A joint purchasing body for water utilities and harbour authorities is tendering for a small tethered underwater vehicle with a gripper arm. Crews will use it to inspect intakes, gates and quay walls and to bring up dropped items, where a diver is now booked for each job.

1. Supply 120 vehicles a year, in even monthly lots.
2. It fits our carrying cases, 700 × 360 × 360 mm inside, ready to work with the tether unplugged.
3. One person carries it: 17 kg at most in air, with a handle good for 150 N.
4. It works to 80 m in fresh water and in the sea (IP68). Crews adjust it for either on site.
5. It runs from our surface boxes (DC, adjustable to 60 V, 20 A, with a stop button) over a 100 m tether. Its rating is 48 V and 320 W.
6. It swims at 0.5 m/s in still water with 20 m of tether behind it, turns on the spot, and lifts an item that weighs 1 kg in water.
7. If power fails with nothing in the gripper, it floats up level.
8. The gripper takes items up to 150 mm wide, presses with 25 N at the tips, opens or closes within 8 s, and keeps its hold without power.
9. The operator can look from 10 degrees above level to 30 below, with light, and sees the gripper at work.
10. It rests on the bottom without the gripper touching. The tether may pull it out with 500 N.
11. Fingers at the handle can't reach a turning blade (ISO 13857).
12. Crews can replace a damaged propeller or gripper part with hand tools.
13. The price is €11,000 at most, without tether and surface box. The maker is a small metalworking shop; tooling for the whole contract must stay under €20,000, and there is no room for a second assembly line.

## Design

## What 80 m, 1 kg and one hand ask for

- Pressure at 80 m is 0.8 MPa.
- The item pulls down with 9.8 N. The vehicle must also float when empty, so sealed volume has to carry its own weight.
- Carrying puts 150 N on the handle. Recovery puts 500 N on the tether's anchorage.
- If one foot catches the whole weight sideways, its leg sees 150 N × 197 mm = 30 N m.
- €20,000 of tooling rules out large moulds or castings. The frame has to come from stock tube, plate and bar.

## Choices at the brief's limits

| Question | Taken | Rejected, and why |
|---|---|---|
| Lift | Two hulls, 120 mm across, about 12.5 litres together | One hull of equal volume and length is about 170 across. Over the same camera and arm, with a handle on top, it stands more than 400 high; the case allows 360 |
| Frame | Welded tube and plate | A moulded shell 600 long would use up the tooling money |
| Thrusters | Stock motor in a dry pod behind shaft seals | A flooded motor needs a coated stator and waterproof bearings, which a stock motor lacks |
| View | Camera and lamp on one tilting head between the hulls | A camera behind a dome in one hull's nose sits 102.5 mm off the gripper's line, and the lamp needs its own drive |
| Grip | Screw, rack and two pinions | Plain gears from motor to jaws let go when power fails |
| Arm | Hand-set tilt, one motor | Each further powered joint adds a sealed motor, driver and cable to the price |

## Hulls that don't buckle

A long aluminium tube 120 across with a 3 mm wall buckles at 2E/(1−ν²) × (3/117)³ = 2.6 MPa, three times the working pressure. A 2 mm wall gives 0.75 MPa, so it would hold only as far as its ends keep it round. Hoop stress is only 0.8 × 60/3 = 16 MPa, so welding may soften the metal.

The stern narrows to an 84 mm mouth, so the cap's flange, at 110, stays within the hull's outline. Boards ride on trays screwed to the caps.

The vehicle displaces 15.3 litres at 15.0 kg and floats 3 N light. Sea water adds 3.8 N of lift; five more trim discs of 0.8 N each take it up. Ballast in the skids helps to put the weight an estimated 66 mm below the buoyancy; steel in the bow levels the vehicle.

## Carrying, landing, hauling

The handle is a 14 × 2 tube in the valley between the hulls. Over its 220 mm span, 150 N gives 41 MPa. The legs are 17 × 2 tube: 30 N m gives 93 MPa at the root, so a pad inside the hull backs up the 3 mm wall over each leg. The tether eye is milled from bar, 10 mm thick on a 6 mm foot as wide as the hanger that it is welded to. 500 N square to it, 15 mm out from the foot, gives 17 MPa. The hanger's side walls take the couple, 500 N × 21 mm / 27.5 mm = 380 N each, which bends the foot at 21 MPa. A 4 mm plate on the bare 2.5 mm wall would see about 150 MPa at its weld and bend. Straight aft, the eye sees 4 MPa beside its hole.

## What each axis needs and gets

| Axis | Needs | Gets |
|---|---|---|
| Three propellers, 76 mm | 0.2 N m at 3000 rpm, 63 W, for an estimated 21 N | Motor rated 0.2 N m, peak 0.4, so the seals' friction comes off the thrust at rated load; two 698 bearings with a collar between them take thrust both ways |
| Camera tilt | 1.04 kg at 42 mm: 0.43 N m in air | Gear motor 1 N m; a clutch slips at 1.1, so a knock swings the head to its stop |
| Arm tilt | 42 N head-on at the tips, 78 mm below the bolt: 3.3 N m | The lower stop takes it; set higher, serrated washers hold an estimated 11 N m |
| Lead screw | 2 × 3.5 N m / 13.5 mm = 520 N of pull | 0.5 N m on a 1.5 mm pitch is 2,090 N without friction, or about 800 N at 38 %; two angular contact bearings |
| Each jaw | 25 N at 141 mm: 3.5 N m | About 4.8 N m after friction at rack and pivots, or 34 N |

The screw climbs at 3.8 degrees, below a friction angle near 6, so it holds the grip by itself. A stroke is 8.2 mm, or 5.5 turns: 5.5 s at 60 rpm.

The jaws bend 92 mm from their pivots, so that near full opening 27 mm of each face lies parallel, 2 × (19.5 + 56.5 − 0.6) = 151 mm apart between the studs. With the bend at 82 mm they would lie parallel at about 130; at 150 only the tips would hold, splayed about 30 degrees each, and smooth items would slip out.

The arm hangs from a strut whose 13 mm rod yields at 216 mm³ × 275 MPa = 59 N m. The strut is bolted on, not welded, so it keeps its temper and can be replaced.

## Materials and processes at 120 a year

| Pieces | Material | Process, and what it asks |
|---|---|---|
| Hull tubes, legs, handle, rear cross member | 6061-T6 | Sawn, coped or rolled, TIG welded; precise fits are cut after welding |
| Nose domes | 5052-H32 | Spun |
| Leg pads, trays | 5052-H32 | Laser-cut, then rolled or bent |
| Yoke, middle cross member, arm strut | 6061-T6 | Laser-cut plate, milled where it mates |
| Caps, pods, housings, arm | 6061-T6 | Turned; pods and arm share one form of sealed screw joint |
| Skids, trim discs, guards | 316 | Sawn or laser-cut |
| Shafts, trunnions, push rod, bezels | 316 | Turned |
| Jaws | 316 | Investment cast; one wax tool serves both sides |
| Pinions, sleeves, lead screw, clutch | Phosphor bronze | Turned, hobbed or milled |
| Couplings, bearing retainer | Brass C360 | Turned |
| Ducts | PA6-GF30 | One mould for all three; the vertical one is drilled for its guards |
| Propellers | PA12 | Powder printed, so two hands need no moulds |

## Fingers near the vertical propeller

The vertical thruster's upper mouth lies under the handle. Its steel guard has 6 mm slots, for which ISO 13857 asks 10 mm of distance; the blades lie 17 mm below the outer face. A hand can also reach round to the duct's underside, so a second guard covers that. Its slots are just over 7 mm wide, for which the standard asks 20 mm; the blades lie 26 mm above its outer face. Between its rim and the duct 6 mm stay open, 18 mm from the blades.

The guards cost thrust: one leaves an estimated 16 N, both leave 21 × (16/21)² = 12 N.

## Power, cables and bought parts

At rated load the 24 V rail carries 3 × 3.5 A for the thrusters and 0.9 A for the rest: 274 W, or 304 W before a 90 % converter. With a 4 mm² pair, about 1 ohm out and back, a box set to 53.5 V delivers about 47 V. The converter sits on a block against the port cap: 30 W × 0.55 K/W makes it 17 K warmer than the water.

Thruster leads run dry through the pylons, each through a potted feedthrough that keeps the hull tight if a pod floods. Apart from the tether, only two 5 mm water-blocked cables cross open water, to camera head and arm.

Motors, converter, camera, LED, glands, connector, windows, bearings, seals and anodes are bought.

## Assembly and service

1. Weld each hull, join both in a jig, finish the fits, pressure test and paint.
2. Fit strut, glands, bow weights, feedthroughs and skids.
3. Build the thrusters from the shaft outward, with the lower guard screwed to the vertical duct before that goes on; plug in each motor before its nose goes on.
4. Fit camera head, then gripper.
5. Load and close the caps, vacuum test, trim in a tank.

A side propeller comes off with one nut. The vertical one lies too close under the handle for a socket, so its whole thruster comes out first, with trim discs and pod nose off and four set screws loosened; then its upper guard comes off. Each jaw turns on one screw.

## Check against the brief

| Need | Verdict |
|---|---|
| 1. 120 a year | Served by stock material and short set-ups; capacity to be tested. That one assembly line can build ten a month isn't shown; the hours per vehicle must be worked out |
| 2. Case | Met: 636 × 325 × 320 mm with the arm level, its longest position, inside 700 × 360 × 360 |
| 3. Mass, handle | Met: 15.0 kg, or 15.5 with the sea-water discs, against 17; 41 MPa at 150 N, where welded 6061 yields at about 105 |
| 4. 80 m, both waters | Hull met by calculation, 2.6 MPa against 0.8; whole vehicle to be tested. Five more discs on an M5 × 35 screw set it for the sea. The shaft seals, rated 10 bar, have the least margin |
| 5. 48 V, 320 W | 304 W by calculation against 320, too close to call met on estimated loads: the input must be measured, and the converter held to its specified 90 %; a converter at 85 % would take 322 W |
| 6. Speed, turning, 1 kg | To be tested. Drag of the whole frontal box at 0.5 m/s is about 13 N, plus tether, against 42 N. The vertical 12 N exceeds the 6.8 N left after buoyancy, but the item tips the nose down about 15 degrees, and in lifting the jet strikes the thruster's own pod, which takes off more, so the 1 kg lift must be tested with both guards on |
| 7. Floats up | By calculation it rises when empty, 3 N light, on a tether that is neutral in water. That is 2 % of its weight, so rising and floating level must both be proved in the trim tank; with a full load it must be hauled up |
| 8. Gripper | Width met: part of the faces lies parallel at 150 mm; time met, 5.5 s against 8; hold met; force to be tested, since it is set by motor current without a sensor |
| 9. View | Met: 15 up to 35 down, with the gripping point 9 degrees off axis at full tilt |
| 10. Resting, hauling | Resting met on a flat bottom, jaws 5 mm clear. Hauling met by calculation: at 500 N, 4 MPa beside the eye's hole straight aft, and 21 MPa in its foot when pulled square, both far below the welded metal's 105 |
| 11. Fingers | Met at the vertical propeller, from above and from below, by the distance behind both guards' slots. Not met at the side ducts: their open mouths are 78 mm across, for which the standard asks 850 mm, and their blades lie nearer the handle than that. They need guards as well, and the speed must be tested with those on. Crews must cut power before reaching in |
| 12. Repair | Met for side propellers, jaws and strut; the vertical propeller takes longer, since its thruster must come out |
| 13. Price, tooling | Not costed: price and tooling must be worked out from quotes before release. Served by the welded frame, single powered arm function, shared duct mould and printed propellers |

Two more points stay open. A side blow of roughly 85 N on the jaws bends the thin fork or lug; both can be replaced, but they must be thickened unless the buyer, still to be asked, takes them as spares. All drives at their limits together would overload the 10 A fuse and, over 100 m of tether, leave the converter 36.5 V against its least of 36, so the firmware must ramp each throttle over 0.5 s and keep the vehicle's total input below 10 A.

design.py (build123d, millimetres) builds the pieces and their assembly, and ends with product, the parts list, where each made piece names the folder of its shop programs. Its other words: bodies: what moves as one, the first standing still; joins: how the copies of a body hold; joints: a tree, each at 0 in the pose drawn; holds_by: the pair that keeps a setting, or hand, or load; stops: copies that meet at the end of a range; couples: gears, screws, belts and cables; order: each copy with the way it comes from, and how far; show: about six seconds of the product at work; yearly: how many are made in a year; spec: the ratings, loads, sizes and flows of such a product; drives: what moves each axis; tools: tool points with their payload; balances: it walks, flies, swims or balances; harnesses: wires and cables with their ends, holds and runs, cut to length. Part 1 of 4:

FILE: design.py
"""Twin-hull tethered underwater vehicle with three thrusters, a tilting camera and lamp, and a screw-driven gripper. x to port, y aft, z up."""
import math

from build123d import *


# ---- Hulls
HULL_D, HULL_X = 120, 102.5
HULL_WALL = 3
SKIRT, STERN_Y = 4, 472
STERN_NECK_D, FLANGE_AT, FLANGE_D, FLANGE_T = 94, 39.5, 110, 5
MOUTH_D, MOUTH_LONG, STERN_LAND = 84, 15, 6
CAP_BOLTS, CAP_BOLT_CIRCLE, CAP_RIM, CAP_WASHER_T = 12, 103, 4, 2
CAP_SPIGOT, CAP_CROWN_D, CAP_CROWN = 13, 92, 7
CAP_GROOVE_AT, CAP_GROOVE_W, CAP_GROOVE_D = 5, 4, 79.3  # O-ring 79 x 3
FACE_GROOVE_D, FACE_GROOVE_W, FACE_GROOVE_DEEP = 92, 2.8, 1.5  # O-ring 90 x 2
CAP_PORT_UP, CAP_JACK_TURN, CAP_DOWEL_TURN, CAP_DOWEL_LONG = 26, 15, 75, 8
PORT, PORT_DEEP, PORT_SEAL_T = 10, 9, 1.5  # M10 x 1 ports of the penetrators
WIDE_PORT, WIDE_PORT_DEEP = 14, 12  # M14 x 1 ports of tether socket, depth sensor and test plug
BOSS_D, BOSS_HIGH, BOSS_PILOT_D, BOSS_PILOT, BOSS_BELL = 18, 12, 16, 3, 2
HULL_BOSS_Y, HULL_BOSS_DIP = 245, 45

# ---- Legs and skids
SPLAY, LEG_D, LEG_WALL, LEG_Y = 8.5, 17, 2, (109, 404)
SKID_DROP, SKID_W, SKID_H, SKID_EDGE = 237, 30, 20, 2
SKID_FROM, SKID_TO, TOE_LONG, TOE_RISE, TOE_EDGE = 34, 456, 51, 50, 1.5
PEG_COLLAR_D, PEG_COLLAR, LEG_BOLT_UP, DRAIN_D = 18, 2, 21, 3
PEG_D, PEG_LONG, PEG_ROOT_D, PEG_ROOT = 12.7, 34, 10, 8
SKID_WALL, LEG_VENT_DOWN = 2, 72
LEG_PAD_LONG, LEG_PAD_ARC, LEG_PAD_HOLE = 50, 50, 16

# ---- Trim: the vehicle floats level, 3 N light in fresh water, with its weight 66 mm below its buoyancy
BALLAST_W, BALLAST_H, BALLAST_FROM, BALLAST_LONG = 25, 15, 45, 151
TRIM_D, TRIM_T, TRIM_POST_D, TRIM_POST = 52, 10, 16, 20
TRIM_THREAD, TRIM_PILOT_D, TRIM_STUD, TRIM_KEY_D, TRIM_KEY_CIRCLE = 10, 8, 28, 6, 34
TRIM_WEIGHTS = (1, 2)  # port, starboard: the second balances converter and heat block
DISC_D, DISC_T, DISCS = 70, 3, 3  # set in the water: each disc takes 0.8 N, and sea water needs five more, on a screw M5 x 35

# ---- Zinc anodes, each on a bare seat: 125 g on the frame (97 Ah, two years in the sea at 5 mA), 30 g on the camera head, two on the arm
ANODE_BOSS_D, ANODE_BOSS, FRAME_ANODE, HEAD_ANODE, ARM_ANODE, ANODE_SEAT_DEEP = 14, 14, (44, 12), (26, 8), (12, 4), 0.2

# ---- Yoke, cross members, handle
YOKE_Y, YOKE_T, YOKE_SHOULDER, YOKE_SWEEP_R, YOKE_HORN_R = 135, 10, 20, 52, 7.5
HORN_BEVEL, HORN_LAND = 20, 2
YOKE_LEG_X, YOKE_LEG_DOWN, YOKE_LEG_R, YOKE_ARCH_DOWN = 80, 109, 9, 50
YOKE_SEAT_LONG, YOKE_SEAT_PROUD, YOKE_DOWEL_D, YOKE_DOWEL_LONG = 38, 0.5, 6, 30  # the trunnions' seats
BOX_W, BOX_H, BOX_WALL, BOX_OFF = 30, 20, 2.5, 10
MID_CROSS_Y, MID_CROSS_DOWN, MID_CROSS_UP, MID_CREST_W, MID_CREST_UP = 221, 22, 12, 70, 24
GRIP_GAP_W, GRIP_GAP_DEEP = 44, 18  # room for the fingers under the handle
REAR_CROSS_Y, WAY_D = 360, 14  # the rear cross member is the wire way between the hulls
HANGER_LONG, HANGER_END_T = 170, 3
HANDLE_D, HANDLE_WALL, HANDLE_LEAD, HANDLE_R, HANDLE_ARC, HANDLE_UP = 14, 2, 15, 400, 33, 56.5
DRAW_BOSS_D, DRAW_BOSS_FOOT, DRAW_BOSS_HIGH = 24, 10, 22
EYE_LONG, EYE_W, EYE_HOLE, EYE_DOWN, PLATE_T = 34, 26, 12, 42, 4
EYE_T, EYE_FOOT = 10, 6

# ---- Sealed screw joint of pods and arm: land with O-ring, relief, fine thread
FINE, LAND, RELIEF, SPIGOT = 1, 5.5, 2.5, 14
CORD, GROOVE_AT, GROOVE_W, GROOVE_DEEP = 1.5, 1.7, 2, 1.15

# ---- Fits
SLIP, EDGE, SHIM = 0.05, 0.5, 0.5
PIN_D, PIN_TIGHT, BEARING_TIGHT = 3, 0.02, 0.008  # bearing seats k5

# ---- Thrusters, measured aft from the nose joint
POD_D, POD_LONG, POD_Y, POD_STAND_OFF, LIFT_POD_Z = 51, 91, 164, 42.5, 76
POD_THREAD = 46
POD_RIM, POD_DOME, POD_PIN_CIRCLE, POD_PIN_D, POD_PIN_FLOOR = 3, 16, 37, 3.5, 7
POD_NOSE_BORE, POD_NOSE_FLOOR = 40, 2
CONE_END, NECK_D, NECK_END = 111, 23, 128
SEAT_D, SEAT_END, SEAT_GROOVE_D, SET_GROOVE_W = 20.5, 146, 19.5, 3.6
MOTOR_D, MOTOR_LONG, MOTOR_FACE, MOTOR_CIRCLE, MOTOR_TAG_X, TAG_LONG = 40, 56, 88, 28, 5, 5
MOTOR_BOSS_D, MOTOR_BOSS, MOTOR_SHAFT_D, MOTOR_SHAFT, MOTOR_FLAT = 13, 2, 6, 14, 2.5
MOUNT_T, MOUNT_THREAD, MOUNT_THREAD_END = 4, 20, 102
SHAFT_D, BEARING_D, BEARING_W, BEARING_SPLIT = 8, 19, 6, 11.5  # bearing 698
POD_BEARINGS, COLLAR_D, SPACER_BORE, WEB_D = (110, 120), 10.5, 16, 13
SEAL_D, SEAL_W, POD_SEALS = 16, 7, (130, 137)
COUPLING_D, COUPLING_LONG, COUPLING_GAP, COUPLING_SCREWS = 12, 18, 3, (3.5, 8.5)
TANG_W, TANG_LONG, COUPLING_SLOT = 3, 6, 3.1
DUCT_D, DUCT_WALL, DUCT_FROM, DUCT_LONG, DUCT_HUB_D, DRAFT = 83, 2.5, 134, 43, 26, 0.6
SPOKES, SPOKE_W, DUCT_SCREW_AT, DUCT_BOSS_W, DUCT_SCREW = 4, 9, 131.5, 6, 8
GUARD_T, GUARD_UP, GUARD_HUB_D, GUARD_RINGS, GUARD_GAP = 2, 2, 21, 3, 6  # ISO 13857 asks 10 mm behind such slots; the blades are 17 away
GUARD_SPOKE_W, GUARD_TAB_W, GUARD_TAB_LONG, GUARD_SCREW_DOWN = 4, 9, 12.5, 8
UNDER_DOWN, UNDER_GAP, UNDER_HOLE_D, UNDER_TAB_LONG, UNDER_SCREW_UP = 5.8, 7.25, 37.5, 24.5, 20  # below the duct: ISO 13857 asks 20 mm behind slots of up to 8; the blades are 26 away
PROP_D, PROP_PITCH, BLADES, PROP_HUB_D, PROP_FROM, PROP_LONG = 76, 50, 3, 18, 150, 16
BLADE_SECTIONS = ((5, 13, 3.2), (16, 22, 2.6), (27, 32, 2), (39, 40, 1.6))  # radius, chord, thickness
BLADE_TIP_W, BLADE_TIP_R = 32, 8
PROP_PIN_D, PROP_PIN_LONG, PROP_THREAD, SHAFT_END = 3, 14, 6, 177
STUBS, STUB_D, STUB_PILOT_D, STUB_BORE, STUB_WAIST_D = (24, 67), 12, 10, 6.5, 11
STUB_PILOT, POST_SOCKET_D = 2.5, 12.5  # the loose rear socket takes up the welded pitch
FEED_D, FEED_BORE, FEED_FLANGE, FEED_END, LEADS_D = 8, 5, 1, 6, 3.9
FEED_GROOVES, FEED_GROOVE_W, FEED_GROOVE_D = (1.2, 3.4), 1.4, 6.5  # O-rings 6 x 1
PYLON_W, PYLON_H, PYLON_FROM, PYLON_LONG, PYLON_R = 24, 13, -6, 84, 3
PYLON_SLOT, PYLON_SLOT_W, PYLON_SLOT_DEEP, PYLON_SCREW_UP = (8, 71), 4.5, 1.5, 4
PYLON_BORE_DEEP, PYLON_PILOT_D, PYLON_PILOT = 11.5, 12, 5

# ---- Camera head, measured aft from the bezels' faces
BEZEL_Y, CAMERA_DOWN, LAMP_UP = 13, 84, 46.5
BARREL_D, BARREL_HALF, BARREL_BOLT_UP = 60, 56, 14
BARREL_WALL, BARREL_END_RIM, BARREL_END_T, BARREL_WAY_D, BARREL_THREAD = 3, 3, 15, 24, 55
BARREL_BOSS_X, BARREL_BOSS_DIP = 23, 20
PLUG_PIN_CIRCLE, PLUG_PIN_DEEP = 49, 3.5  # for the pin spanner, outside the trunnion's flange
TILT_RANGE, TILT_STOP_R, TILT_STOP_D, TILT_STOP_LONG, TILT_STOP_DEEP, STOP_NOTCH_FLOOR = (-15, 35), 16.5, 6, 10, 5, 11.5  # degrees down from level
TRUNNION_D, TRUNNION_FLANGE_D, TRUNNION_FLANGE, TRUNNION_GROOVES, TRUNNION_RECESS_D = 12, 40, 6, (14.3, 17.3), 42
TRUNNION_LAND_D = 11.7  # beside the O-rings it stays 0.15 off the bore, three times its play in the bush
TILT_BUSH_D, TILT_BUSH_LONG, TILT_BUSH_FLANGE_D, TILT_BUSH_FLANGE = 14, 6, 20, 1
HUB_D, HUB_BORE, HUB_FLOOR, HUB_END, HUB_SCREW_X, HUB_KEY_HOLE = 50, 36, 20.5, 30.5, 21.5, 4
TILT_PLATE_T, TILT_PLATE_PILOT, TILT_PLATE_ROOM = 3, 1.5, 32
TILT_MOTOR_LONG, TILT_SHAFT, TILT_FLATS = 59, 10, 4
CLUTCH_W, CLUTCH_SPAN, CLUTCH_T, CLUTCH_R, CLUTCH_HINGE, CLUTCH_BORE, CLUTCH_GRIP, CLUTCH_SCREW_AT = 16, (-9, 11.5), 9, 2, 1.5, 10, 5, 7.5
CLUTCH_SPRING_D, CLUTCH_SPRING_BORE, CLUTCH_SPRING_T, CLUTCH_SPRING_FREE, CLUTCH_SPRING_FITTED = 8, 3.2, 0.5, 0.7, 0.6
CAMERA_D, CAMERA_BEZEL_D, CAMERA_BEZEL_LONG, CAMERA_EYE_D, CAMERA_LIP, CAMERA_PIN_CIRCLE = 45, 52, 20, 36, 5.6, 43
CAMERA_THREAD, CAMERA_GLASS_T, CAMERA_BORE, HOLDER_D, HOLDER_LONG = 44, 6, 31, 33, 17
HOLDER_PIN_D, HOLDER_PIN_LONG, HOLDER_PIN_AT, HOLDER_PIN_PROUD = 2, 6, 5, 1
LENS_D, CAMERA_BOARD_D, CAMERA_SCREW_X, CAMERA_SOCKET, PCB_T = 14, 30, 12, 6, 1.6
LAMP_BEZEL_D, LAMP_BEZEL_LONG, LAMP_EYE_D, LAMP_LIP, LAMP_PIN_CIRCLE = 32, 34, 19, 3.6, 25.5
LAMP_D, LAMP_END, LAMP_THREAD, LAMP_GLASS_T, LED_D, LED_DEEP, LED_SCREW_X = 28, 62, 26, 4, 17, 4, 6.6
LAMP_NECK_AT, LAMP_NECK_D, LAMP_NECK_PILOT_D, LAMP_NECK_THREAD, LAMP_NECK_BORE, LAMP_WAY_D, LAMP_WAY_UP = 48, 15, 12, 12, 7, 5, 5
BEZEL_PIN_D, BEZEL_PIN_DEEP, BEZEL_EDGE, EMITTER_D = 3, 2, 0.8, 9
WINDOW_THREAD, GASKET_T, GASKET_SQUEEZED, LAMP_END_R = 6.5, 0.5, 0.4, 3

# ---- Gripper, measured aft from the head's nose
ARM_NOSE, ARM_DIP, ARM_DIP_RANGE = (0, 52, 43.5), 15, (0, 15)  # on its lower stop the arm keeps the jaws 5 mm above the skids' soles
HEAD_T, HEAD_NOSE_W, HEAD_W, HEAD_LONG, PIVOT_X, PIVOT_AT = 24, 20, 52, 49, 19.5, 19
HEAD_SLOT_W, HEAD_SLOT, HEAD_SLOT_R, HEAD_RUN_OUT, NOSE_HOLE = 15, (6, 41), 4.5, 1, 4.5
ARM_D, ARM_FROM, ARM_LONG, PLUG_LONG, PLUG_RIM = 31, 59, 104, 8, 2  # the plug stays 2.5 behind the gear motor, and 2 with the thinnest head shim
ARM_THREAD, HEAD_PILOT_D, HEAD_END, HEAD_SCREW_AT, PLUG_BORE = 27, 25, 86, 82.5, 20
MODULE, PINION_TEETH, PINION_W, BACKLASH = 1.5, 18, 8.5, 0.15
RACK_D, RACK_LONG, RACK_BORE, ROD_D, ROD_LONG, ROD_DRILLED, ROD_TAPPED = 16, 19, 16.3, 12, 42, 21.5, 19
GUIDE_D, GUIDE_FROM, GUIDE_BORE_END, GUIDE_GROOVE_AT, ROD_SEALS, GUIDE_RECESS_D = 18, 36, 52, 47, (38, 42), 15
GUIDE_PLAY = 0.1  # on the rod and in the head, before the anodising takes half of it
SCREW_D, SCREW_PITCH, SCREW_FROM, SCREW_BEARINGS = 8, 1.5, 40, (57.5, 65)
SCREW_ANGLE, SCREW_ROOT_D, SCREW_ROOT_W = 30, 6.2, 0.5  # Tr8 x 1.5 - 7e of ISO 2904
RETAINER_THREAD, RETAINER_LONG, RETAINER_NOSE, RETAINER_SLOT = 20, 6, 1.5, 2.5
HEAD_SHIM = 0.8  # faced to between 0.3 and 1.3, a whole turn of the thread, so that the head tightens with its jaws level
KEY_SPAN, KEY_DOWN, KEY_W = (51, 56), 12.5, 10
GEAR_D, GEAR_LONG, GEAR_FACE, GEAR_CIRCLE, GEAR_TAG_LONG = 25, 54, 92.5, 20, 3
CARRIER_D, CARRIER_T, CARRIER_NOSE_D, CARRIER_LONG, CARRIER_FLATS, CARRIER_SCREW = 25.6, 3.5, 20.5, 13, 15.2, 5
JAW_OPEN, JAW_WIDEST, JAW_H, JAW_T, JAW_ROOT_R, JAW_HEEL_R = 18, 35, 14, 3.5, 18, 13
JAW_LINE, JAW_BEND_R, JAW_NECK_X, JAW_BLEND_R, JAW_EDGE = ((-7.5, -9), (5, -92), (-18.9, -126.5), (-18.9, -141)), 20, -2.9, 7, 1.4  # the second stretch lies parallel at 150 mm, the third when shut
RIB_H, RIB_FOOT, RIB_CROWN = 3.5, 9, 5
STUD_D, STUD_H, STUD_PITCH, STUD_ROW, STUD_ROWS = 2, 0.6, 3.6, 4, 29
JAW_POCKET_R, JAW_POCKET_W, SLEEVE_D, PIVOT_HOLE, DOWEL_D, DOWEL_X = 15.4, 9.1, 7, 3.1, 4, 8
JAW_WASHER_D, JAW_WASHER_T = 12, 0.2  # keeps sleeve and jaw off the head's cheeks
STRUT_D, STRUT_LEAN, FORK_W, FORK_BELOW, FORK_FLAT, FORK_HOLE = 13, 20, 11, 7, 9, 4.1
STRUT_LONG, STRUT_ROOT_R, SERRATED_T = 46, 5, 0.5
HOOK_T, HOOK_CLEAR_R, HOOK_BACK_R, HOOK_TOP, HOOK_TAPER = 15, 32, 48, 72, 20  # its back stays 3 ahead of the trim discs, however many
TONGUE_W, TONGUE_LONG, TONGUE_DEEP, TONGUE_RUN_OUT, STRUT_SCREWS = 13, 2.5, 2, 5, (42, 60)  # the screws are measured up from the drum's axis
LUG_AT, LUG_UP, LUG_R, FIN_T = 78, 27, 5.5, 5
FIN_ROOT_R, LUG_FOOT_R, LUG_PAD_UP = 5.5, 3.5, 16  # lug and keel blend into the tube with the cutter's radius
KEEL_SPAN, KEEL_DOWN, KEEL_R, KEEL_SCREWS, KEEL_SCREW_DOWN = (68, 112), 30, 3, (73, 107), 25

# ---- Trays and boards, measured forward from the caps
TRAY_W, TRAY_LONG, TRAY_T, TRAY_DOWN, TRAY_FLANGE = 74, 134, 3, 11, 26
TRAY_SCREW_X, TRAY_SCREW_UP = 24, 7
BOARD_W, BOARD_LONG, BOARD_AT, BOARD_HOLES, BOARD_HOLE_D, STANDOFF = 68, 120, 72, (60, 104), 3.2, 10
BRICK, BRICK_AT, BRICK_HOLES = (58, 61, 13), 42, (48.3, 50.8)  # half-brick outline and holes
SINK_R, SINK_LONG, SINK_BED, SINK_TOP, SINK_FLANGE_T = 40.5, 73, 25, 13, 5  # bed and top lie so far below the hull's axis
SINK_SCREWS, SINK_SCREW_DOWN, SINK_UNDER_HEAD, SINK_COUNTERBORE = (-24, 0, 24), 19, 3, 6.5
DESICCANT, TIE_MOUNT = (40, 50, 8), (13, 4, 13)
PROBE, PROBE_FROM, PROBE_ROUND = (6, 0.8, 440), 25, 21  # along the bilge beside the leg pads: wet at 4 mm of water, 0.05 litre or 0.5 N
TIES = ((65, 458), (-60, 458), (55, 436))  # degrees inboard of the roof, and y: a finger's length inside the mouth
CLEAR = {2: 2.4, 2.5: 2.9, 3: 3.4, 4: 4.5, 5: 5.5, 6: 6.6}
COUNTERSINK = {2.5: 5.6, 3: 6.72}  # heads of ISO 10642
COARSE = {2: 0.4, 2.5: 0.45, 3: 0.5, 4: 0.7, 5: 0.8, 6: 1, 10: 1.5}


def sin(degrees):
    return math.sin(math.radians(degrees))


def cos(degrees):
    return math.cos(math.radians(degrees))


def tan(degrees):
    return math.tan(math.radians(degrees))


def leg_of(hypotenuse, other):
    return math.sqrt(hypotenuse**2 - other**2)


# ---- Sizes that follow from those above
HULL_R, POD_R, ARM_R = HULL_D / 2, POD_D / 2, ARM_D / 2
HULL_Z = (SKID_DROP + SKID_H - SKID_EDGE) * cos(SPLAY) + (SKID_W / 2 - SKID_EDGE) * sin(SPLAY) + SKID_EDGE
CAP_Y = STERN_Y + FLANGE_AT + FLANGE_T
HORN_TOP = HANDLE_UP + YOKE_HORN_R
HANGER_Y = REAR_CROSS_Y - (BOX_W - BOX_H) / 2
HANGER_TOP = HULL_Z - BOX_OFF - BOX_H / 2
HANGER_WAY_DOWN = HANGER_TOP - LIFT_POD_Z - STUBS[0]
CROSS_HALF = HULL_X - leg_of(HULL_R, BOX_OFF + BOX_H / 2)
PYLON_FOOT = POD_STAND_OFF - PYLON_H
BARREL_AT, CAMERA_Z = YOKE_Y - BEZEL_Y, HULL_Z - CAMERA_DOWN
TANG_AFTER = COUPLING_GAP + COUPLING_LONG - TANG_LONG + 0.5
BEARING_GAP = POD_BEARINGS[1] - POD_BEARINGS[0] - BEARING_W
DUCT_PARTING = DUCT_FROM + DUCT_WALL / 2
PROP_PIN_AT = PROP_FROM + PROP_PIN_D / 2 + 0.5
PINION_R = MODULE * PINION_TEETH / 2
ROD_STROKE, ROD_AT = (PINION_R * math.radians(JAW_WIDEST), HEAD_SLOT[0] + PINION_R * math.radians(JAW_WIDEST - JAW_OPEN))
RECESS = TRUNNION_FLANGE + TILT_BUSH_FLANGE
CLUTCH_AT = HUB_FLOOR + EDGE
TRIM_STACK = max(TRIM_WEIGHTS) * TRIM_T
GUARD_AT = DUCT_FROM + DUCT_LONG + GUARD_UP
UNDER_AT = DUCT_FROM - UNDER_DOWN
FEED_MOUTH_D, LEAD_IN = FEED_D + 2 * EDGE, EDGE / tan(30)
X, Y, Z = Vector(1, 0, 0), Vector(0, 1, 0), Vector(0, 0, 1)
BASE = (Align.CENTER, Align.CENTER, Align.MIN)


def at(origin, z, x=None):
    """The place whose z axis points along z."""
    return Plane(origin=origin, x_dir=x, z_dir=z).location


def along(z):
    return Pos(0, 0, z)


def spot(place, x=0, y=0, z=0):
    return (place * Pos(x, y, z)).position


def way(place, direction):
    return spot(place, *direction) - place.position


# ---- Places of the sub-assemblies; port comes first
SIDES = (1, -1)
AFT, FLIP = at((0, 0, 0), Y, -X), Rot(0, 180, 0)
HULLS = [Pos(s * HULL_X, 0, HULL_Z) * AFT for s in SIDES]
SKIDS = [Pos(s * HULL_X, 0, HULL_Z) * Rot(0, -s * SPLAY, 0) * along(-SKID_DROP) for s in SIDES]
FEET = [skid * Pos(0, y, 0) for skid in SKIDS for y in LEG_Y]
TRIMS = [hull * along(TRIM_POST - leg_of(HULL_R - HULL_WALL, TRIM_POST_D / 2)) for hull in HULLS]
LEG_PADS = [Pos(s * HULL_X, y, HULL_Z) * Rot(0, LEG_PAD_ARC / 2 - s * SPLAY, 0) * along(HULL_WALL - HULL_R) for s in SIDES for y in LEG_Y]
DISC_SEAT = Pos(0, MID_CROSS_Y, HULL_Z - MID_CROSS_DOWN) * FLIP
CROSS_WAYS = [Vector(s * leg_of(HULL_R, BOX_OFF), -BOX_OFF, 0) / HULL_R for s in SIDES]
CAPS = [hull * along(CAP_Y) for hull in HULLS]
BOLTS = [[cap * Rot(0, 0, 360 * k / CAP_BOLTS) * Pos(0, CAP_BOLT_CIRCLE / 2, 0) for k in range(CAP_BOLTS)] for cap in CAPS]
TRAYS = [Pos(s * HULL_X, CAP_Y - CAP_SPIGOT, HULL_Z - TRAY_DOWN) for s in SIDES]
SINK, CONVERTER = CAPS[0] * along(-CAP_SPIGOT), TRAYS[0] * Pos(0, -BRICK_AT, TRAY_DOWN - SINK_BED)
BOARDS = [tray * Pos(0, -BOARD_AT, STANDOFF) for tray in TRAYS]
PROBES = [hull * Rot(0, 0, s * PROBE_ROUND) * Pos(0, PROBE[1] / 2 - leg_of(HULL_R - HULL_WALL, PROBE[0] / 2), PROBE_FROM) for hull, s in zip(HULLS, SIDES)]
TIE_MOUNTS = [hull * Rot(0, 0, -s * turn) * along(y) for turn, y in TIES for hull, s in zip(HULLS, SIDES)]
PODS = [hull * Pos(0, -HULL_R - POD_STAND_OFF, POD_Y) for hull in HULLS] + [Pos(0, HANGER_Y - BOX_H / 2 - POD_STAND_OFF, LIFT_POD_Z)]
GUARD = PODS[2] * along(GUARD_AT) * Rot(0, 0, 45)
UNDERSIDE = PODS[2] * along(UNDER_AT) * FLIP * Rot(0, 0, 45)
CAMERA = Pos(0, BEZEL_Y, CAMERA_Z) * AFT
LAMP = CAMERA * Pos(0, LAMP_UP, 0)
BARREL = at((0, YOKE_Y, CAMERA_Z), -X, -Y)
IDLE_END, DRIVE_END = (at((s * BARREL_HALF, YOKE_Y, CAMERA_Z), X * s, Y * s) for s in SIDES)
TILT_MOTOR = DRIVE_END * along(-HUB_END - TILT_PLATE_T)
CLUTCH = DRIVE_END * along(-CLUTCH_AT)
BARREL_BOSS_WAY = Vector(-cos(BARREL_BOSS_DIP), -sin(BARREL_BOSS_DIP), 0)
BARREL_BOSSES = [BARREL * at(BARREL_BOSS_WAY * BARREL_D / 2 - Z * s * BARREL_BOSS_X, BARREL_BOSS_WAY, Z) for s in SIDES]
ANODE_BOSSES = [at((0, YOKE_Y - YOKE_T / 2, HULL_Z - YOKE_T / 2), -Y, X), BARREL_BOSSES[1]]
ARM = Pos(ARM_NOSE) * Rot(ARM_DIP, 0, 0) * AFT
STRUT = Pos(spot(ARM, 0, LUG_UP, LUG_AT)) * Rot(-STRUT_LEAN, 0, 0)
PIVOTS = [ARM * Rot(0, 0, turn) * at((PIVOT_X, 0, PIVOT_AT), -Y, X) for turn in (180, 0)]
JAWS = [pivot * Rot(0, 0, JAW_OPEN) for pivot in PIVOTS]
MOTORS = [pod * along(MOTOR_FACE) for pod in PODS]
GEAR = ARM * along(GEAR_FACE) * FLIP
OUTPUTS = MOTORS + [GEAR]
DRAW_BOSS = at((0, REAR_CROSS_Y + BOX_W / 2, HULL_Z - BOX_OFF), Y, -X)
BOSS_WAYS = [Vector(s * cos(HULL_BOSS_DIP), -sin(HULL_BOSS_DIP), 0) for s in SIDES]
BOSSES = [hull * at(out * HULL_R + Z * HULL_BOSS_Y, out, Z) for hull, out in zip(HULLS, BOSS_WAYS)] + BARREL_BOSSES[:1]
PORTS = [boss * along(BOSS_HIGH) for boss in BOSSES] + [ARM * along(ARM_FROM + ARM_LONG + PLUG_LONG)]
WIDE_PORTS = [cap * Pos(0, CAP_PORT_UP, CAP_CROWN) for cap in CAPS] + [DRAW_BOSS * along(DRAW_BOSS_HIGH)]
FITTINGS = [port * along(PORT_SEAL_T) for port in PORTS]
DEPTH_SENSOR, TETHER, TEST_PLUG = (port * along(PORT_SEAL_T) for port in WIDE_PORTS)


# ---- Sketches and features that many pieces share
def outline(*points, plane=Plane.XZ):
    """A closed sketch. A point's third number is the radius of the arc that leads to it, positive clockwise."""
    with BuildSketch(plane) as sketch:
        with BuildLine():
            for start, end in zip(points, points[1:] + points[:1]):
                if len(end) == 3:
                    RadiusArc(start[:2], end[:2], end[2])
                else:
                    Line(start[:2], end)
        make_face()
    return sketch.sketch


def ring(outer, inner, plane=Plane.XY):
    with BuildSketch(plane) as sketch:
        Circle(outer / 2)
        Circle(inner / 2, mode=Mode.SUBTRACT)
    return sketch.sketch


def hexagon(across, z=0):
    with BuildSketch(Plane.XY.offset(z)) as sketch:
        RegularPolygon(across / 2, 6, major_radius=False)
    return sketch.sketch


def box_section(plane):
    with BuildSketch(plane) as sketch:
        Rectangle(BOX_W, BOX_H)
        Rectangle(BOX_W - 2 * BOX_WALL, BOX_H - 2 * BOX_WALL, mode=Mode.SUBTRACT)
    return sketch.sketch


def rod(d, start, end, mode=Mode.ADD):
    with Locations((0, 0, start)):
        Cylinder(d / 2, end - start, align=BASE, mode=mode)


def hole(d, mouth, into, depth, tap_depth=0, pitch=None):
    """A hole from its mouth; with tap_depth, d is its thread."""
    pitch = pitch or COARSE.get(d)
    thread = {"tap": d, "pitch": pitch, "tap_depth": tap_depth, "d": round(d - pitch, 2)} if tap_depth else {}
    return {"d": d, "at": Vector(mouth), "along": Vector(into), "depth": depth, **thread}


def drill(holes):
    for each in holes:
        with Locations(at(each["at"], each["along"])):
            Cylinder(each["d"] / 2, each["depth"], align=BASE, mode=Mode.SUBTRACT)
            if "tap" in each:
                Cylinder(each["tap"] / 2, each["tap_depth"], align=BASE, mode=Mode.SUBTRACT)


def circle_of(d, count, first=0):
    return [(d / 2 * cos(first + 360 * k / count), d / 2 * sin(first + 360 * k / count)) for k in range(count)]


def corners(pitch, y=0):
    return [(i * pitch[0] / 2, y + j * pitch[1] / 2) for i in SIDES for j in SIDES]


def groove(r, root, start, wide):
    return [(r, start), (root, start), (root, start + wide), (r, start + wide)]


def spigot(thread, shoulder, toward=1):
    """Male half of the sealed screw joint, from its shoulder to its tip."""
    r = thread / 2
    land, root = r + 0.5 - SLIP / 2, r - 0.8
    points = [(land, 0), *groove(land, r + 0.5 - GROOVE_DEEP, GROOVE_AT, GROOVE_W), (land, LAND), (root, LAND), (root, LAND + RELIEF), (r, LAND + RELIEF), (r, SPIGOT - 0.8), (root, SPIGOT)]
    return [(radius, shoulder + toward * z) for radius, z in points]


def sealed_mouth(outer, thread):
    """Female half of the sealed screw joint, from the tube's end at z = 0 inward."""
    r = thread / 2
    return [(outer / 2, 0), (r + 0.9, 0), (r + 0.5, 1), (r + 0.5, LAND + 0.5), (r, LAND + 1), (r, SPIGOT + 2), (r - FINE / 2, SPIGOT + 2)]


def sealed_tube(outer, thread, long):
    mouth = sealed_mouth(outer, thread)
    return outline(*mouth, *[(radius, long - z) for radius, z in reversed(mouth)])


# ---- Hull weldment
def make_nose_dome():
    inner = HULL_R - HULL_WALL
    with BuildPart() as dome:
        revolve(outline((0, -HULL_R), (HULL_R, 0, -HULL_R), (HULL_R, SKIRT), (inner, SKIRT), (inner, 0), (0, -inner, inner)), Axis.Z)
    return dome.part


def hull_holes(side):
    """Wire ways to the pylon, the penetrator boss and the rear cross member."""
    n = SIDES.index(side)
    ways = ((PYLON_PILOT_D, -Y, POD_Y + STUBS[0]), (BOSS_PILOT_D, BOSS_WAYS[n], HULL_BOSS_Y), (WAY_D, CROSS_WAYS[n], REAR_CROSS_Y))
    return [hole(d, out * HULL_R + Z * y, -out, 3 * HULL_WALL) for d, out, y in ways]


def hull_tube(side):
    with BuildPart() as tube:
        extrude(ring(HULL_D, HULL_D - 2 * HULL_WALL, Plane.XY.offset(SKIRT)), STERN_Y - 2 * SKIRT)
        drill(hull_holes(side))
    return tube.part


def make_port_hull_tube():
    return hull_tube(1)


def make_starboard_hull_tube():
    return hull_tube(-1)


CAP_DOWEL = circle_of(CAP_BOLT_CIRCLE, 1, CAP_DOWEL_TURN)[0]  # lets the cap on only with its tray level
STERN_DOWEL_HOLES = [hole(PIN_D - PIN_TIGHT, (*CAP_DOWEL, FLANGE_AT + FLANGE_T), -Z, FLANGE_T + 3)]


def make_stern_ring():
    inner, neck, rim, mouth, end = HULL_R - HULL_WALL, STERN_NECK_D / 2, FLANGE_D / 2, MOUTH_D / 2, FLANGE_AT + FLANGE_T
    with BuildPart() as stern:
        flange = [(rim - EDGE, FLANGE_AT), (rim, FLANGE_AT + EDGE), (rim, end - EDGE), (rim - EDGE, end)]
        outside = [(HULL_R, -SKIRT), (HULL_R, 0), (neck, leg_of(HULL_R, neck), -HULL_R), (neck, FLANGE_AT), *flange]
        inside = [(mouth + 0.7, end), (mouth, end - 2), (mouth, end - MOUTH_LONG), (inner, STERN_LAND), (inner, -SKIRT)]
        revolve(outline(*outside, *inside), Axis.Z)
        drill(hole(CLEAR[3], (x, y, end), -Z, FLANGE_T) for x, y in circle_of(CAP_BOLT_CIRCLE, CAP_BOLTS))
        drill(STERN_DOWEL_HOLES)
    return stern.part


YOKE_HOLES = [hole(CLEAR[5], (s * YOKE_LEG_X, up * BARREL_BOLT_UP - CAMERA_DOWN, YOKE_T / 2), X * -s, YOKE_LEG_X - BARREL_HALF + 3) for s in SIDES for up in SIDES]
YOKE_DOWEL_HOLES = [hole(YOKE_DOWEL_D - PIN_TIGHT, (s * YOKE_LEG_X, -CAMERA_DOWN, YOKE_T / 2), X * -s, YOKE_LEG_X - BARREL_HALF + 3) for s in SIDES]
YOKE_STRUT_HOLES = [hole(CLEAR[6], (0, up - CAMERA_DOWN, 0), Z, YOKE_T + 3) for up in STRUT_SCREWS]
YOKE_SEAT_X = BARREL_HALF + SHIM


def yoke_outline(stock=0):
    """stock: what the trunnions' seats keep until the frame is welded."""
    inside, low, high = YOKE_SEAT_X + YOKE_SEAT_PROUD, -CAMERA_DOWN - YOKE_SEAT_LONG / 2, YOKE_SEAT_LONG / 2 - CAMERA_DOWN
    shoulder = (HULL_X - leg_of(HULL_R, YOKE_SHOULDER), YOKE_SHOULDER, -YOKE_SWEEP_R)
    horn = [(0, HORN_TOP), (YOKE_HORN_R * cos(15), HANDLE_UP + YOKE_HORN_R * sin(15), YOKE_HORN_R)]
    leg = [(YOKE_LEG_X, -leg_of(HULL_R, HULL_X - YOKE_LEG_X), -HULL_R), (YOKE_LEG_X, -YOKE_LEG_DOWN), (inside + YOKE_LEG_R, -YOKE_LEG_DOWN), (inside, low, YOKE_LEG_R)]
    seat = [(YOKE_SEAT_X - stock, low), (YOKE_SEAT_X - stock, high), (inside, high)]
    arch = [(inside, -YOKE_ARCH_DOWN - 3), (inside - 3, -YOKE_ARCH_DOWN, -3), (0, -YOKE_ARCH_DOWN)]
    half = outline(*horn, shoulder, *leg, *seat, *arch, plane=Plane.XY)
    with BuildSketch() as sketch:
        add(half)
        mirror(about=Plane.YZ)
    return sketch.sketch


def strut_groove():
    """In the yoke's rear face, open at the arch."""
    with BuildSketch() as sketch, Locations((0, -YOKE_ARCH_DOWN - TONGUE_RUN_OUT)):
        RectangleRounded(TONGUE_W, HOOK_TOP - CAMERA_DOWN + YOKE_ARCH_DOWN + 2 * TONGUE_RUN_OUT, TONGUE_RUN_OUT - EDGE, align=(Align.CENTER, Align.MIN))
    return sketch.sketch


def make_yoke():
    """The front bulkhead between the hulls: its horn takes the handle, its groove the arm's strut, and its legs the camera head's trunnions,
    which two dowels, reamed in line, centre on parallel seats."""
    with BuildPart() as yoke:
        extrude(yoke_outline(), YOKE_T, dir=Z)
        split(bisect_by=Plane((0, HORN_TOP, HORN_LAND), z_dir=(0, -sin(HORN_BEVEL), -cos(HORN_BEVEL))))
        extrude(strut_groove(), TONGUE_DEEP, mode=Mode.SUBTRACT)
        drill(YOKE_HOLES + YOKE_DOWEL_HOLES + YOKE_STRUT_HOLES)
    return yoke.part


MID_CROSS_HOLES = [hole(5, (0, -MID_CROSS_DOWN, YOKE_T / 2), Y, 16, 13)]
REAR_CROSS_HOLES = [hole(WAY_D, (0, HANGER_Y - REAR_CROSS_Y, -BOX_H / 2), Z, 3 * BOX_WALL), hole(WAY_D, (0, BOX_W / 2, 0), -Y, 3 * BOX_WALL)]


def make_middle_cross_member():
    """A web between the hulls, hollowed under the handle; the trim discs hang from it."""
    low, high = (HULL_X - leg_of(HULL_R, y) for y in (MID_CROSS_DOWN, MID_CROSS_UP))
    gap_r = (GRIP_GAP_W**2 / 4 + GRIP_GAP_DEEP**2) / (2 * GRIP_GAP_DEEP)
    crest = [(MID_CREST_W / 2, MID_CROSS_UP), (MID_CREST_W / 2, MID_CREST_UP), (GRIP_GAP_W / 2, MID_CREST_UP), (0, MID_CREST_UP - GRIP_GAP_DEEP, gap_r)]
    with BuildPart() as member:
        extrude(outline((0, -MID_CROSS_DOWN), (low, -MID_CROSS_DOWN), (high, MID_CROSS_UP, HULL_R), *crest, plane=Plane.XY), YOKE_T, dir=Z)
        mirror(about=Plane.YZ)
        drill(MID_CROSS_HOLES)
    return member.part


def make_rear_cross_member():
    with BuildPart() as member:
        extrude(box_section(Plane.YZ), CROSS_HALF, both=True)
        with Locations(*[(s * HULL_X, 0, BOX_OFF) for s in SIDES]):
            Cylinder(HULL_R, 2 * BOX_W, rotation=(90, 0, 0), mode=Mode.SUBTRACT)
        drill(REAR_CROSS_HOLES)
    return member.part


HANGER_HOLES = [hole(PYLON_PILOT_D, (0, -BOX_H / 2, -HANGER_WAY_DOWN), Y, 3 * BOX_WALL)]


def make_hanger():
    with BuildPart() as hanger:
        extrude(box_section(Plane.XY), -HANGER_LONG)
        drill(HANGER_HOLES)
    return hanger.part


def make_hanger_end():
    with BuildPart() as plate:
        Box(BOX_W, BOX_H, HANGER_END_T, align=BASE)
    return plate.part


HANDLE_DRAIN = HANDLE_UP - 2 * DRAIN_D
HANDLE_HOLES = [hole(DRAIN_D, (HANDLE_LEAD - 4, -HANDLE_D / 2, 0), Y, 2 * HANDLE_WALL),
                hole(DRAIN_D, (HANDLE_LEAD + leg_of(HANDLE_R, HANDLE_R - HANDLE_DRAIN), -HANDLE_DRAIN, -HANDLE_D / 2), Z, 2 * HANDLE_WALL)]


def make_handle():
    with BuildPart() as handle:
        extrude(ring(HANDLE_D, HANDLE_D - 2 * HANDLE_WALL, Plane.YZ), HANDLE_LEAD)
        revolve(ring(HANDLE_D, HANDLE_D - 2 * HANDLE_WALL, Plane.YZ.offset(HANDLE_LEAD)), Axis((HANDLE_LEAD, -HANDLE_R, 0), -Z), HANDLE_ARC)
        split(bisect_by=Plane((0, -HANDLE_UP, 0), z_dir=Y))
        drill(HANDLE_HOLES)
    return handle.part


LEG_HOLES = [hole(CLEAR[4], (LEG_D / 2, 0, LEG_BOLT_UP), -X, LEG_D + 2), hole(DRAIN_D, (0, LEG_D / 2, SKID_DROP - LEG_VENT_DOWN), -Y, 2 * LEG_WALL)]


def make_leg():
    with BuildPart() as leg:
        extrude(ring(LEG_D, LEG_D - 2 * LEG_WALL, Plane.XY.offset(PEG_COLLAR)), SKID_DROP - HULL_R)
        with Locations((0, 0, SKID_DROP)):
            Cylinder(HULL_R, 2 * LEG_D, rotation=(90, 0, 0), mode=Mode.SUBTRACT)
        drill(LEG_HOLES)
    return leg.part


def make_leg_pad():
    """Doubles the hull's wall inside, over a leg; plug-welded through its hole while the tube is open at both ends. It seals nothing."""
    wall = HULL_R - HULL_WALL
    middle = Vector(sin(LEG_PAD_ARC / 2), 0, -cos(LEG_PAD_ARC / 2))
    with BuildPart() as doubler:
        with BuildSketch(Plane.YZ):
            Rectangle(LEG_PAD_LONG, PLATE_T, align=(Align.CENTER, Align.MIN))
        revolve(axis=Axis(Z * wall, -Y), revolution_arc=LEG_PAD_ARC)
        drill([hole(LEG_PAD_HOLE, (Z + middle) * wall, -middle, 2 * PLATE_T)])
    return doubler.part


def make_pylon():
    """Stands on z = 0 with the pod below it; x runs along the pod."""
    with BuildPart() as pylon:
        with BuildSketch(), Locations((PYLON_FROM + PYLON_LONG / 2, 0)):
            RectangleRounded(PYLON_LONG, PYLON_W, PYLON_R)
        extrude(amount=PYLON_H)
        with Locations((STUBS[0], 0, PYLON_H)):
            Cylinder(PYLON_PILOT_D / 2 - SLIP, PYLON_PILOT, align=BASE)
        drill(hole(d, (x, 0, 0), Z, PYLON_BORE_DEEP) for d, x in zip((STUB_D, POST_SOCKET_D), STUBS))
        chamfer([rim for rim in pylon.edges().group_by(Axis.Z)[0] if rim.is_closed], EDGE)
        drill([hole(FEED_D, (STUBS[0], 0, 0), Z, PYLON_H + PYLON_PILOT)])
        with Locations((STUBS[0], 0, PYLON_BORE_DEEP)):
            Cone(FEED_MOUTH_D / 2, FEED_D / 2, LEAD_IN, align=BASE, mode=Mode.SUBTRACT)
        with BuildSketch(*[Plane.XZ.offset(s * PYLON_W / 2) for s in SIDES]), Locations((sum(PYLON_SLOT) / 2, PYLON_SCREW_UP)):
            SlotOverall(PYLON_SLOT[1] - PYLON_SLOT[0], PYLON_SLOT_W)
        extrude(amount=PYLON_SLOT_DEEP, both=True, mode=Mode.SUBTRACT)
        drill(hole(3, (x, -PYLON_W / 2, PYLON_SCREW_UP), Y, PYLON_W, PYLON_W) for x in STUBS)
    return pylon.part


BOSS_HOLES = [hole(PORT, (0, 0, BOSS_HIGH), -Z, BOSS_HIGH + 2 * BOSS_PILOT, PORT_DEEP, FINE)]
DRAW_BOSS_HOLES = [hole(WIDE_PORT, (0, 0, DRAW_BOSS_HIGH), -Z, DRAW_BOSS_HIGH + 5, WIDE_PORT_DEEP, FINE)]
ANODE_BOSS_HOLES = [hole(5, (0, 0, ANODE_BOSS), -Z, 11.5, 9)]


def make_penetrator_boss():
    with BuildPart() as boss:
        rod(BOSS_D, 0, BOSS_HIGH)
        rod(BOSS_PILOT_D - 2 * SLIP, -BOSS_PILOT, 0)
        chamfer(boss.edges().sort_by(Axis.Z)[0], EDGE)
        drill(BOSS_HOLES)
        chamfer(boss.edges().group_by(Axis.Z)[0].sort_by(SortBy.RADIUS)[0], BOSS_BELL)
    return boss.part


def make_draw_boss():
    """Opens the corner where the hanger meets the rear cross member, to see and hook the leads; the test plug shuts it."""
    with BuildPart() as boss:
        rod(BOX_H, 0, DRAW_BOSS_FOOT)
        rod(DRAW_BOSS_D, DRAW_BOSS_FOOT, DRAW_BOSS_HIGH)
        drill(DRAW_BOSS_HOLES)
    return boss.part


def make_anode_boss():
    """Its end is left bare for the anode."""
    with BuildPart() as boss:
        rod(ANODE_BOSS_D, 0, ANODE_BOSS)
        drill(ANODE_BOSS_HOLES)
    return boss.part


def make_tether_eye():
    """Its foot is as wide as the hanger and welded along the hanger's edges, so a pull from the side goes into the side walls."""
    r = EYE_W / 2
    with BuildPart() as eye:
        extrude(outline((0, -r), (EYE_LONG - r, -r), (EYE_LONG, 0, -r), (EYE_LONG - r, r, -r), (0, r), plane=Plane.XY), EYE_T, dir=Z)
        with Locations((EYE_LONG - r, 0)):
            Hole(EYE_HOLE / 2)
        with Locations((EYE_FOOT / 2, 0, EYE_T / 2)):
            Box(EYE_FOOT, EYE_W, BOX_W)
    return eye.part


# ---- Skids and trim
def skid_bar(start, end):
    with BuildSketch(Plane.XZ.offset(-start)) as section, Locations((0, SKID_H / 2)):
        RectangleRounded(SKID_W, SKID_H, SKID_EDGE)
    extrude(section.sketch, end - start, dir=Y)


SKID_HOLES = [hole(PEG_ROOT_D, (0, y, SKID_H), -Z, PEG_ROOT + 1) for y in LEG_Y]


def make_skid_rail():
    with BuildPart() as rail:
        skid_bar(SKID_FROM, SKID_TO)
        with Locations((0, 0, SKID_H / 2)):
            Box(SKID_W - 2 * SKID_WALL, 2 * SKID_TO, SKID_H - 2 * SKID_WALL, mode=Mode.SUBTRACT)
        for y, inward in ((SKID_FROM, 1), (SKID_TO, -1)):
            split(bisect_by=Plane((0, y, 0), z_dir=(0, inward, -tan(TOE_RISE / 2))))
        drill(SKID_HOLES)
    return rail.part


def make_skid_toe():
    with BuildPart() as toe:
        skid_bar(0, TOE_LONG)
        fillet(toe.edges().group_by(Axis.Y)[-1], TOE_EDGE)
        split(bisect_by=Plane((0, 0, 0), z_dir=(0, 1, -tan(TOE_RISE / 2))))
    return toe.part


PEG_HOLES = [hole(4, (PEG_D / 2, 0, LEG_BOLT_UP), -X, PEG_D + 4, PEG_D + 2)]


def make_skid_peg():
    with BuildPart() as peg:
        rod(PEG_ROOT_D - 2 * SLIP, -PEG_ROOT, 0)
        rod(PEG_COLLAR_D, 0, PEG_COLLAR)
        rod(PEG_D, PEG_COLLAR, PEG_LONG)
        ends = peg.edges().sort_by(Axis.Z)
        chamfer([ends[0], ends[-1]], 2 * EDGE)
        drill(PEG_HOLES)
    return peg.part


def make_ballast_bar():
    """Lies in the skid's tube, located by the front peg and welded to the tube at its front end."""
    with BuildPart() as bar:
        with Locations((0, BALLAST_FROM + BALLAST_LONG / 2, SKID_WALL)):
            Box(BALLAST_W, BALLAST_LONG, BALLAST_H, align=BASE)
        drill(SKID_HOLES[:1])
    return bar.part


TRIM_HOLES = [hole(TRIM_THREAD, (0, 0, TRIM_T), -Z, TRIM_T + 8, TRIM_T + 4), *[hole(TRIM_KEY_D, (x, y, TRIM_T), -Z, TRIM_T + 4) for x, y in circle_of(TRIM_KEY_CIRCLE, 2)]]


def make_trim_post():
    """Its pointed pilot finds the weight's thread."""
    r, stud, pilot = TRIM_POST_D / 2, TRIM_THREAD / 2, TRIM_PILOT_D / 2
    with BuildPart() as post:
        threaded = [(pilot, 0), (pilot, RELIEF), (stud, RELIEF), (stud, TRIM_STACK), (pilot, TRIM_STACK + 1)]
        revolve(outline((0, -TRIM_POST), (r, -TRIM_POST), (r, 0), *threaded, (pilot, TRIM_STUD - 4), (1, TRIM_STUD), (0, TRIM_STUD)), Axis.Z)
    return post.part


def make_trim_weight():
    """Fixed ballast in the bow; a long two-pin key carries it in and screws it on, before the wiring."""
    with BuildPart() as weight:
        rod(TRIM_D, 0, TRIM_T)
        drill(TRIM_HOLES)
    return weight.part


def make_trim_disc():
    with BuildPart() as disc:
        extrude(ring(DISC_D, CLEAR[5]), DISC_T)
    return disc.part


# ---- Caps, trays and boards
CAP_TRAY_HOLES = [hole(4, (s * TRAY_SCREW_X, TRAY_SCREW_UP, -CAP_SPIGOT), Z, 12, 9) for s in SIDES]
CAP_SINK_HOLES = [hole(4, (x, -SINK_SCREW_DOWN, -CAP_SPIGOT), Z, 12, 9) for x in SINK_SCREWS]
CAP_PORT_HOLES = [hole(WIDE_PORT, (0, CAP_PORT_UP, CAP_CROWN), -Z, CAP_CROWN + CAP_SPIGOT + 3, WIDE_PORT_DEEP, FINE)]
CAP_JACKS = circle_of(CAP_BOLT_CIRCLE, 2, CAP_JACK_TURN)  # two of its own bolts, screwed in here, press the cap off

def cap_section():
    r, rim, crown = MOUTH_D / 2 - SLIP, FLANGE_D / 2, CAP_CROWN_D / 2
    inside = [(0, -CAP_SPIGOT), (r - 1, -CAP_SPIGOT), (r, 2 - CAP_SPIGOT), *groove(r, CAP_GROOVE_D / 2, -CAP_GROOVE_AT - CAP_GROOVE_W, CAP_GROOVE_W), (r, 0)]
    outside = [(rim - EDGE, 0), (rim, EDGE), (rim, CAP_RIM - EDGE), (rim - EDGE, CAP_RIM), (crown, CAP_RIM), (crown - 4, CAP_CROWN), (0, CAP_CROWN)]
    return outline(*inside, *outside)


def make_hull_cap():
    with BuildPart() as cap:
        revolve(cap_section(), Axis.Z)
        extrude(ring(FACE_GROOVE_D + FACE_GROOVE_W, FACE_GROOVE_D - FACE_GROOVE_W), FACE_GROOVE_DEEP, mode=Mode.SUBTRACT)
        with PolarLocations(CAP_BOLT_CIRCLE / 2, CAP_BOLTS):
            Hole(CLEAR[3] / 2)
        drill(CAP_TRAY_HOLES + CAP_SINK_HOLES + CAP_PORT_HOLES)
        drill(hole(3, (x, y, CAP_RIM), -Z, CAP_RIM, CAP_RIM) for x, y in CAP_JACKS)
        drill([hole(CLEAR[3], (*CAP_DOWEL, CAP_RIM), -Z, CAP_RIM)])
    return cap.part


SINK_HOLES = [hole(CLEAR[4], (x, -SINK_SCREW_DOWN, 0), -Z, SINK_FLANGE_T) for x in SINK_SCREWS]
BRICK_SEATS = [(x, -SINK_BED - SINK_UNDER_HEAD, z) for x, z in corners(BRICK_HOLES, -BRICK_AT)]


def sink_section():
    """Fills the hull's mouth below the tray."""
    x = leg_of(SINK_R, SINK_TOP)
    return outline((x, -SINK_TOP), (-x, -SINK_TOP, SINK_R), plane=Plane.XY)


def make_heat_block():
    """Leads the converter's heat into the port cap, with thermal paste at both faces: 0.55 K/W from baseplate to water.
    At full thrust the converter loses 30 W and stands at 42 C in water of 25 C; at 85 % efficiency, 48 W and 52 C."""
    with BuildPart() as block:
        extrude(sink_section(), SINK_LONG, dir=-Z)
        with Locations((0, -SINK_BED, -SINK_FLANGE_T)):
            Box(2 * SINK_R, SINK_R, SINK_LONG, align=(Align.CENTER, Align.MIN, Align.MAX), mode=Mode.SUBTRACT)
        drill(SINK_HOLES)
        drill(hole(CLEAR[3], seat, Y, SINK_UNDER_HEAD) for seat in BRICK_SEATS)
        drill(hole(SINK_COUNTERBORE, seat, -Y, SINK_R - SINK_BED) for seat in BRICK_SEATS)
    return block.part


STANDOFF_D = 4.2
STANDOFF_HOLES = [hole(STANDOFF_D, (x, y, TRAY_T), -Z, 2 * TRAY_T) for x, y in corners(BOARD_HOLES, -BOARD_AT)]


def make_tray():
    """Its flange, bent at one thickness radius, is screwed to the cap."""
    t = TRAY_T
    with BuildPart() as tray:
        deck = outline((-TRAY_LONG, 0), (-2 * t, 0), (0, 2 * t, -2 * t), (0, TRAY_FLANGE), (-t, TRAY_FLANGE), (-t, 2 * t), (-2 * t, t, t), (-TRAY_LONG, t), plane=Plane.YZ)
        extrude(deck, TRAY_W / 2, both=True)
        drill(hole(CLEAR[4], (s * TRAY_SCREW_X, 0, TRAY_DOWN + TRAY_SCREW_UP), -Y, t) for s in SIDES)
        drill(STANDOFF_HOLES)
    return tray.part


def bare_board():
    with BuildPart() as board:
        with BuildSketch():
            Rectangle(BOARD_W, BOARD_LONG)
            with Locations(*corners(BOARD_HOLES)):
                Circle(BOARD_HOLE_D / 2, mode=Mode.SUBTRACT)
        extrude(amount=PCB_T)
    return board.part


def make_drive_board():
    return bare_board()


def make_control_board():
    return bare_board()


# ---- Thrusters
POD_HOLES = [hole(STUB_PILOT_D, (0, POD_R, z), -Y, 8) for z in STUBS]
POD_NOSE_PINS = circle_of(POD_PIN_CIRCLE, 4, 45)


def make_pod_barrel():
    with BuildPart() as barrel:
        revolve(sealed_tube(POD_D, POD_THREAD, POD_LONG), Axis.Z)
        drill(POD_HOLES)
    return barrel.part


STUB_TOP = PYLON_BORE_DEEP - FEED_FLANGE
STUB_FLOOR = STUB_TOP - FEED_END - EDGE


def stub_side(top):
    """From the pilot in the pod to the tip in the pylon, whose foot is at z = 0."""
    r, pilot, seat = (STUB_D - SLIP) / 2, STUB_PILOT_D / 2 - SLIP, POD_R - PYLON_FOOT
    waist = groove(r, STUB_WAIST_D / 2, PYLON_SCREW_UP - SET_GROOVE_W / 2, SET_GROOVE_W)
    return [(pilot, seat - STUB_PILOT), (pilot, seat), (r, seat), *waist, (r, top - EDGE), (r - EDGE, top)]


def make_pod_stub():
    """The pod's front foot, which carries the motor's wires and plugs onto the feedthrough."""
    side, bore = stub_side(STUB_TOP), STUB_BORE / 2
    with BuildPart() as stub:
        seat = [(FEED_MOUTH_D / 2, STUB_TOP), (FEED_D / 2, STUB_TOP - LEAD_IN), (FEED_D / 2, STUB_FLOOR), (bore, STUB_FLOOR)]
        revolve(outline(*side, *seat, (bore, side[0][1] + EDGE), (bore + EDGE, side[0][1])), Axis.Z)
    return stub.part


def make_pod_post():
    """The pod's rear foot; its two set screws aim the thruster."""
    side = stub_side(PYLON_BORE_DEEP)
    with BuildPart() as post:
        revolve(outline(*side, (0, side[-1][1]), (0, side[0][1])), Axis.Z)
    return post.part


FEED_HALF = FEED_FLANGE / 2 + FEED_END


def make_feedthrough():
    """Potted round the motor's wires and trapped between stub and pylon, with two O-rings in each; it keeps the hull tight when a pod floods.
    Its rings are 8.5 across, so they pass the set screws' holes in the 12 mm socket untouched."""
    r, flange, bore = (FEED_D - SLIP) / 2, STUB_D / 2 - 0.2, FEED_BORE / 2
    grooves = [point for start in FEED_GROOVES for point in groove(r, FEED_GROOVE_D / 2, FEED_FLANGE / 2 + start, FEED_GROOVE_W)]
    half = [(flange, FEED_FLANGE / 2), (r, FEED_FLANGE / 2), *grooves, (r, FEED_HALF - 0.3), (r - 0.3, FEED_HALF), (bore + 0.3, FEED_HALF), (bore, FEED_HALF - 0.3)]
    with BuildPart() as feedthrough:
        revolve(outline(*[(radius, -z) for radius, z in reversed(half)], *half), Axis.Z)
    return feedthrough.part


def make_pod_nose():
    tip, dome_r = -POD_RIM - POD_DOME, (POD_R**2 + POD_DOME**2) / (2 * POD_DOME)
    with BuildPart() as nose:
        room = [(POD_NOSE_BORE / 2, SPIGOT), (POD_NOSE_BORE / 2, POD_NOSE_FLOOR), (0, POD_NOSE_FLOOR)]
        revolve(outline((0, tip), (POD_R, -POD_RIM, -dome_r), (POD_R, -EDGE), (POD_R - EDGE, 0), *spigot(POD_THREAD, 0), *room), Axis.Z)
        drill(hole(POD_PIN_D, (x, y, tip), Z, -tip - POD_PIN_FLOOR) for x, y in POD_NOSE_PINS)  # for the pin spanner
    return nose.part


TAIL_ROOM_END, TAIL_BORE_END = MOTOR_FACE + MOUNT_T + 1, POD_BEARINGS[1] + BEARING_W


def make_tail_cone():
    seat, room, thread = SEAT_D / 2, MOTOR_D / 2 + 0.5, MOUNT_THREAD / 2
    with BuildPart() as tail:
        cone = [(POD_R, POD_LONG), (POD_R, POD_LONG + 1), (NECK_D / 2, CONE_END), (NECK_D / 2, NECK_END), (seat, NECK_END)]
        duct_seat = [*groove(seat, SEAT_GROOVE_D / 2, DUCT_SCREW_AT - SET_GROOVE_W / 2, SET_GROOVE_W), (seat, SEAT_END - EDGE), (seat - EDGE, SEAT_END)]
        seal_bore = [(SEAL_D / 2 + EDGE, SEAT_END), (SEAL_D / 2, SEAT_END - 1.5), (SEAL_D / 2, POD_SEALS[0]), (WEB_D / 2, POD_SEALS[0])]
        bearing_bore = [(WEB_D / 2, TAIL_BORE_END), (BEARING_D / 2, TAIL_BORE_END), (BEARING_D / 2, MOUNT_THREAD_END + 2), (thread, MOUNT_THREAD_END + 2), (thread, TAIL_ROOM_END)]
        motor_room = [(room, TAIL_ROOM_END), (room, POD_LONG - SPIGOT + EDGE), (room + EDGE, POD_LONG - SPIGOT)]
        revolve(outline(*reversed(spigot(POD_THREAD, POD_LONG, -1)), *cone, *duct_seat, *seal_bore, *bearing_bore, *motor_room), Axis.Z)
    return tail.part
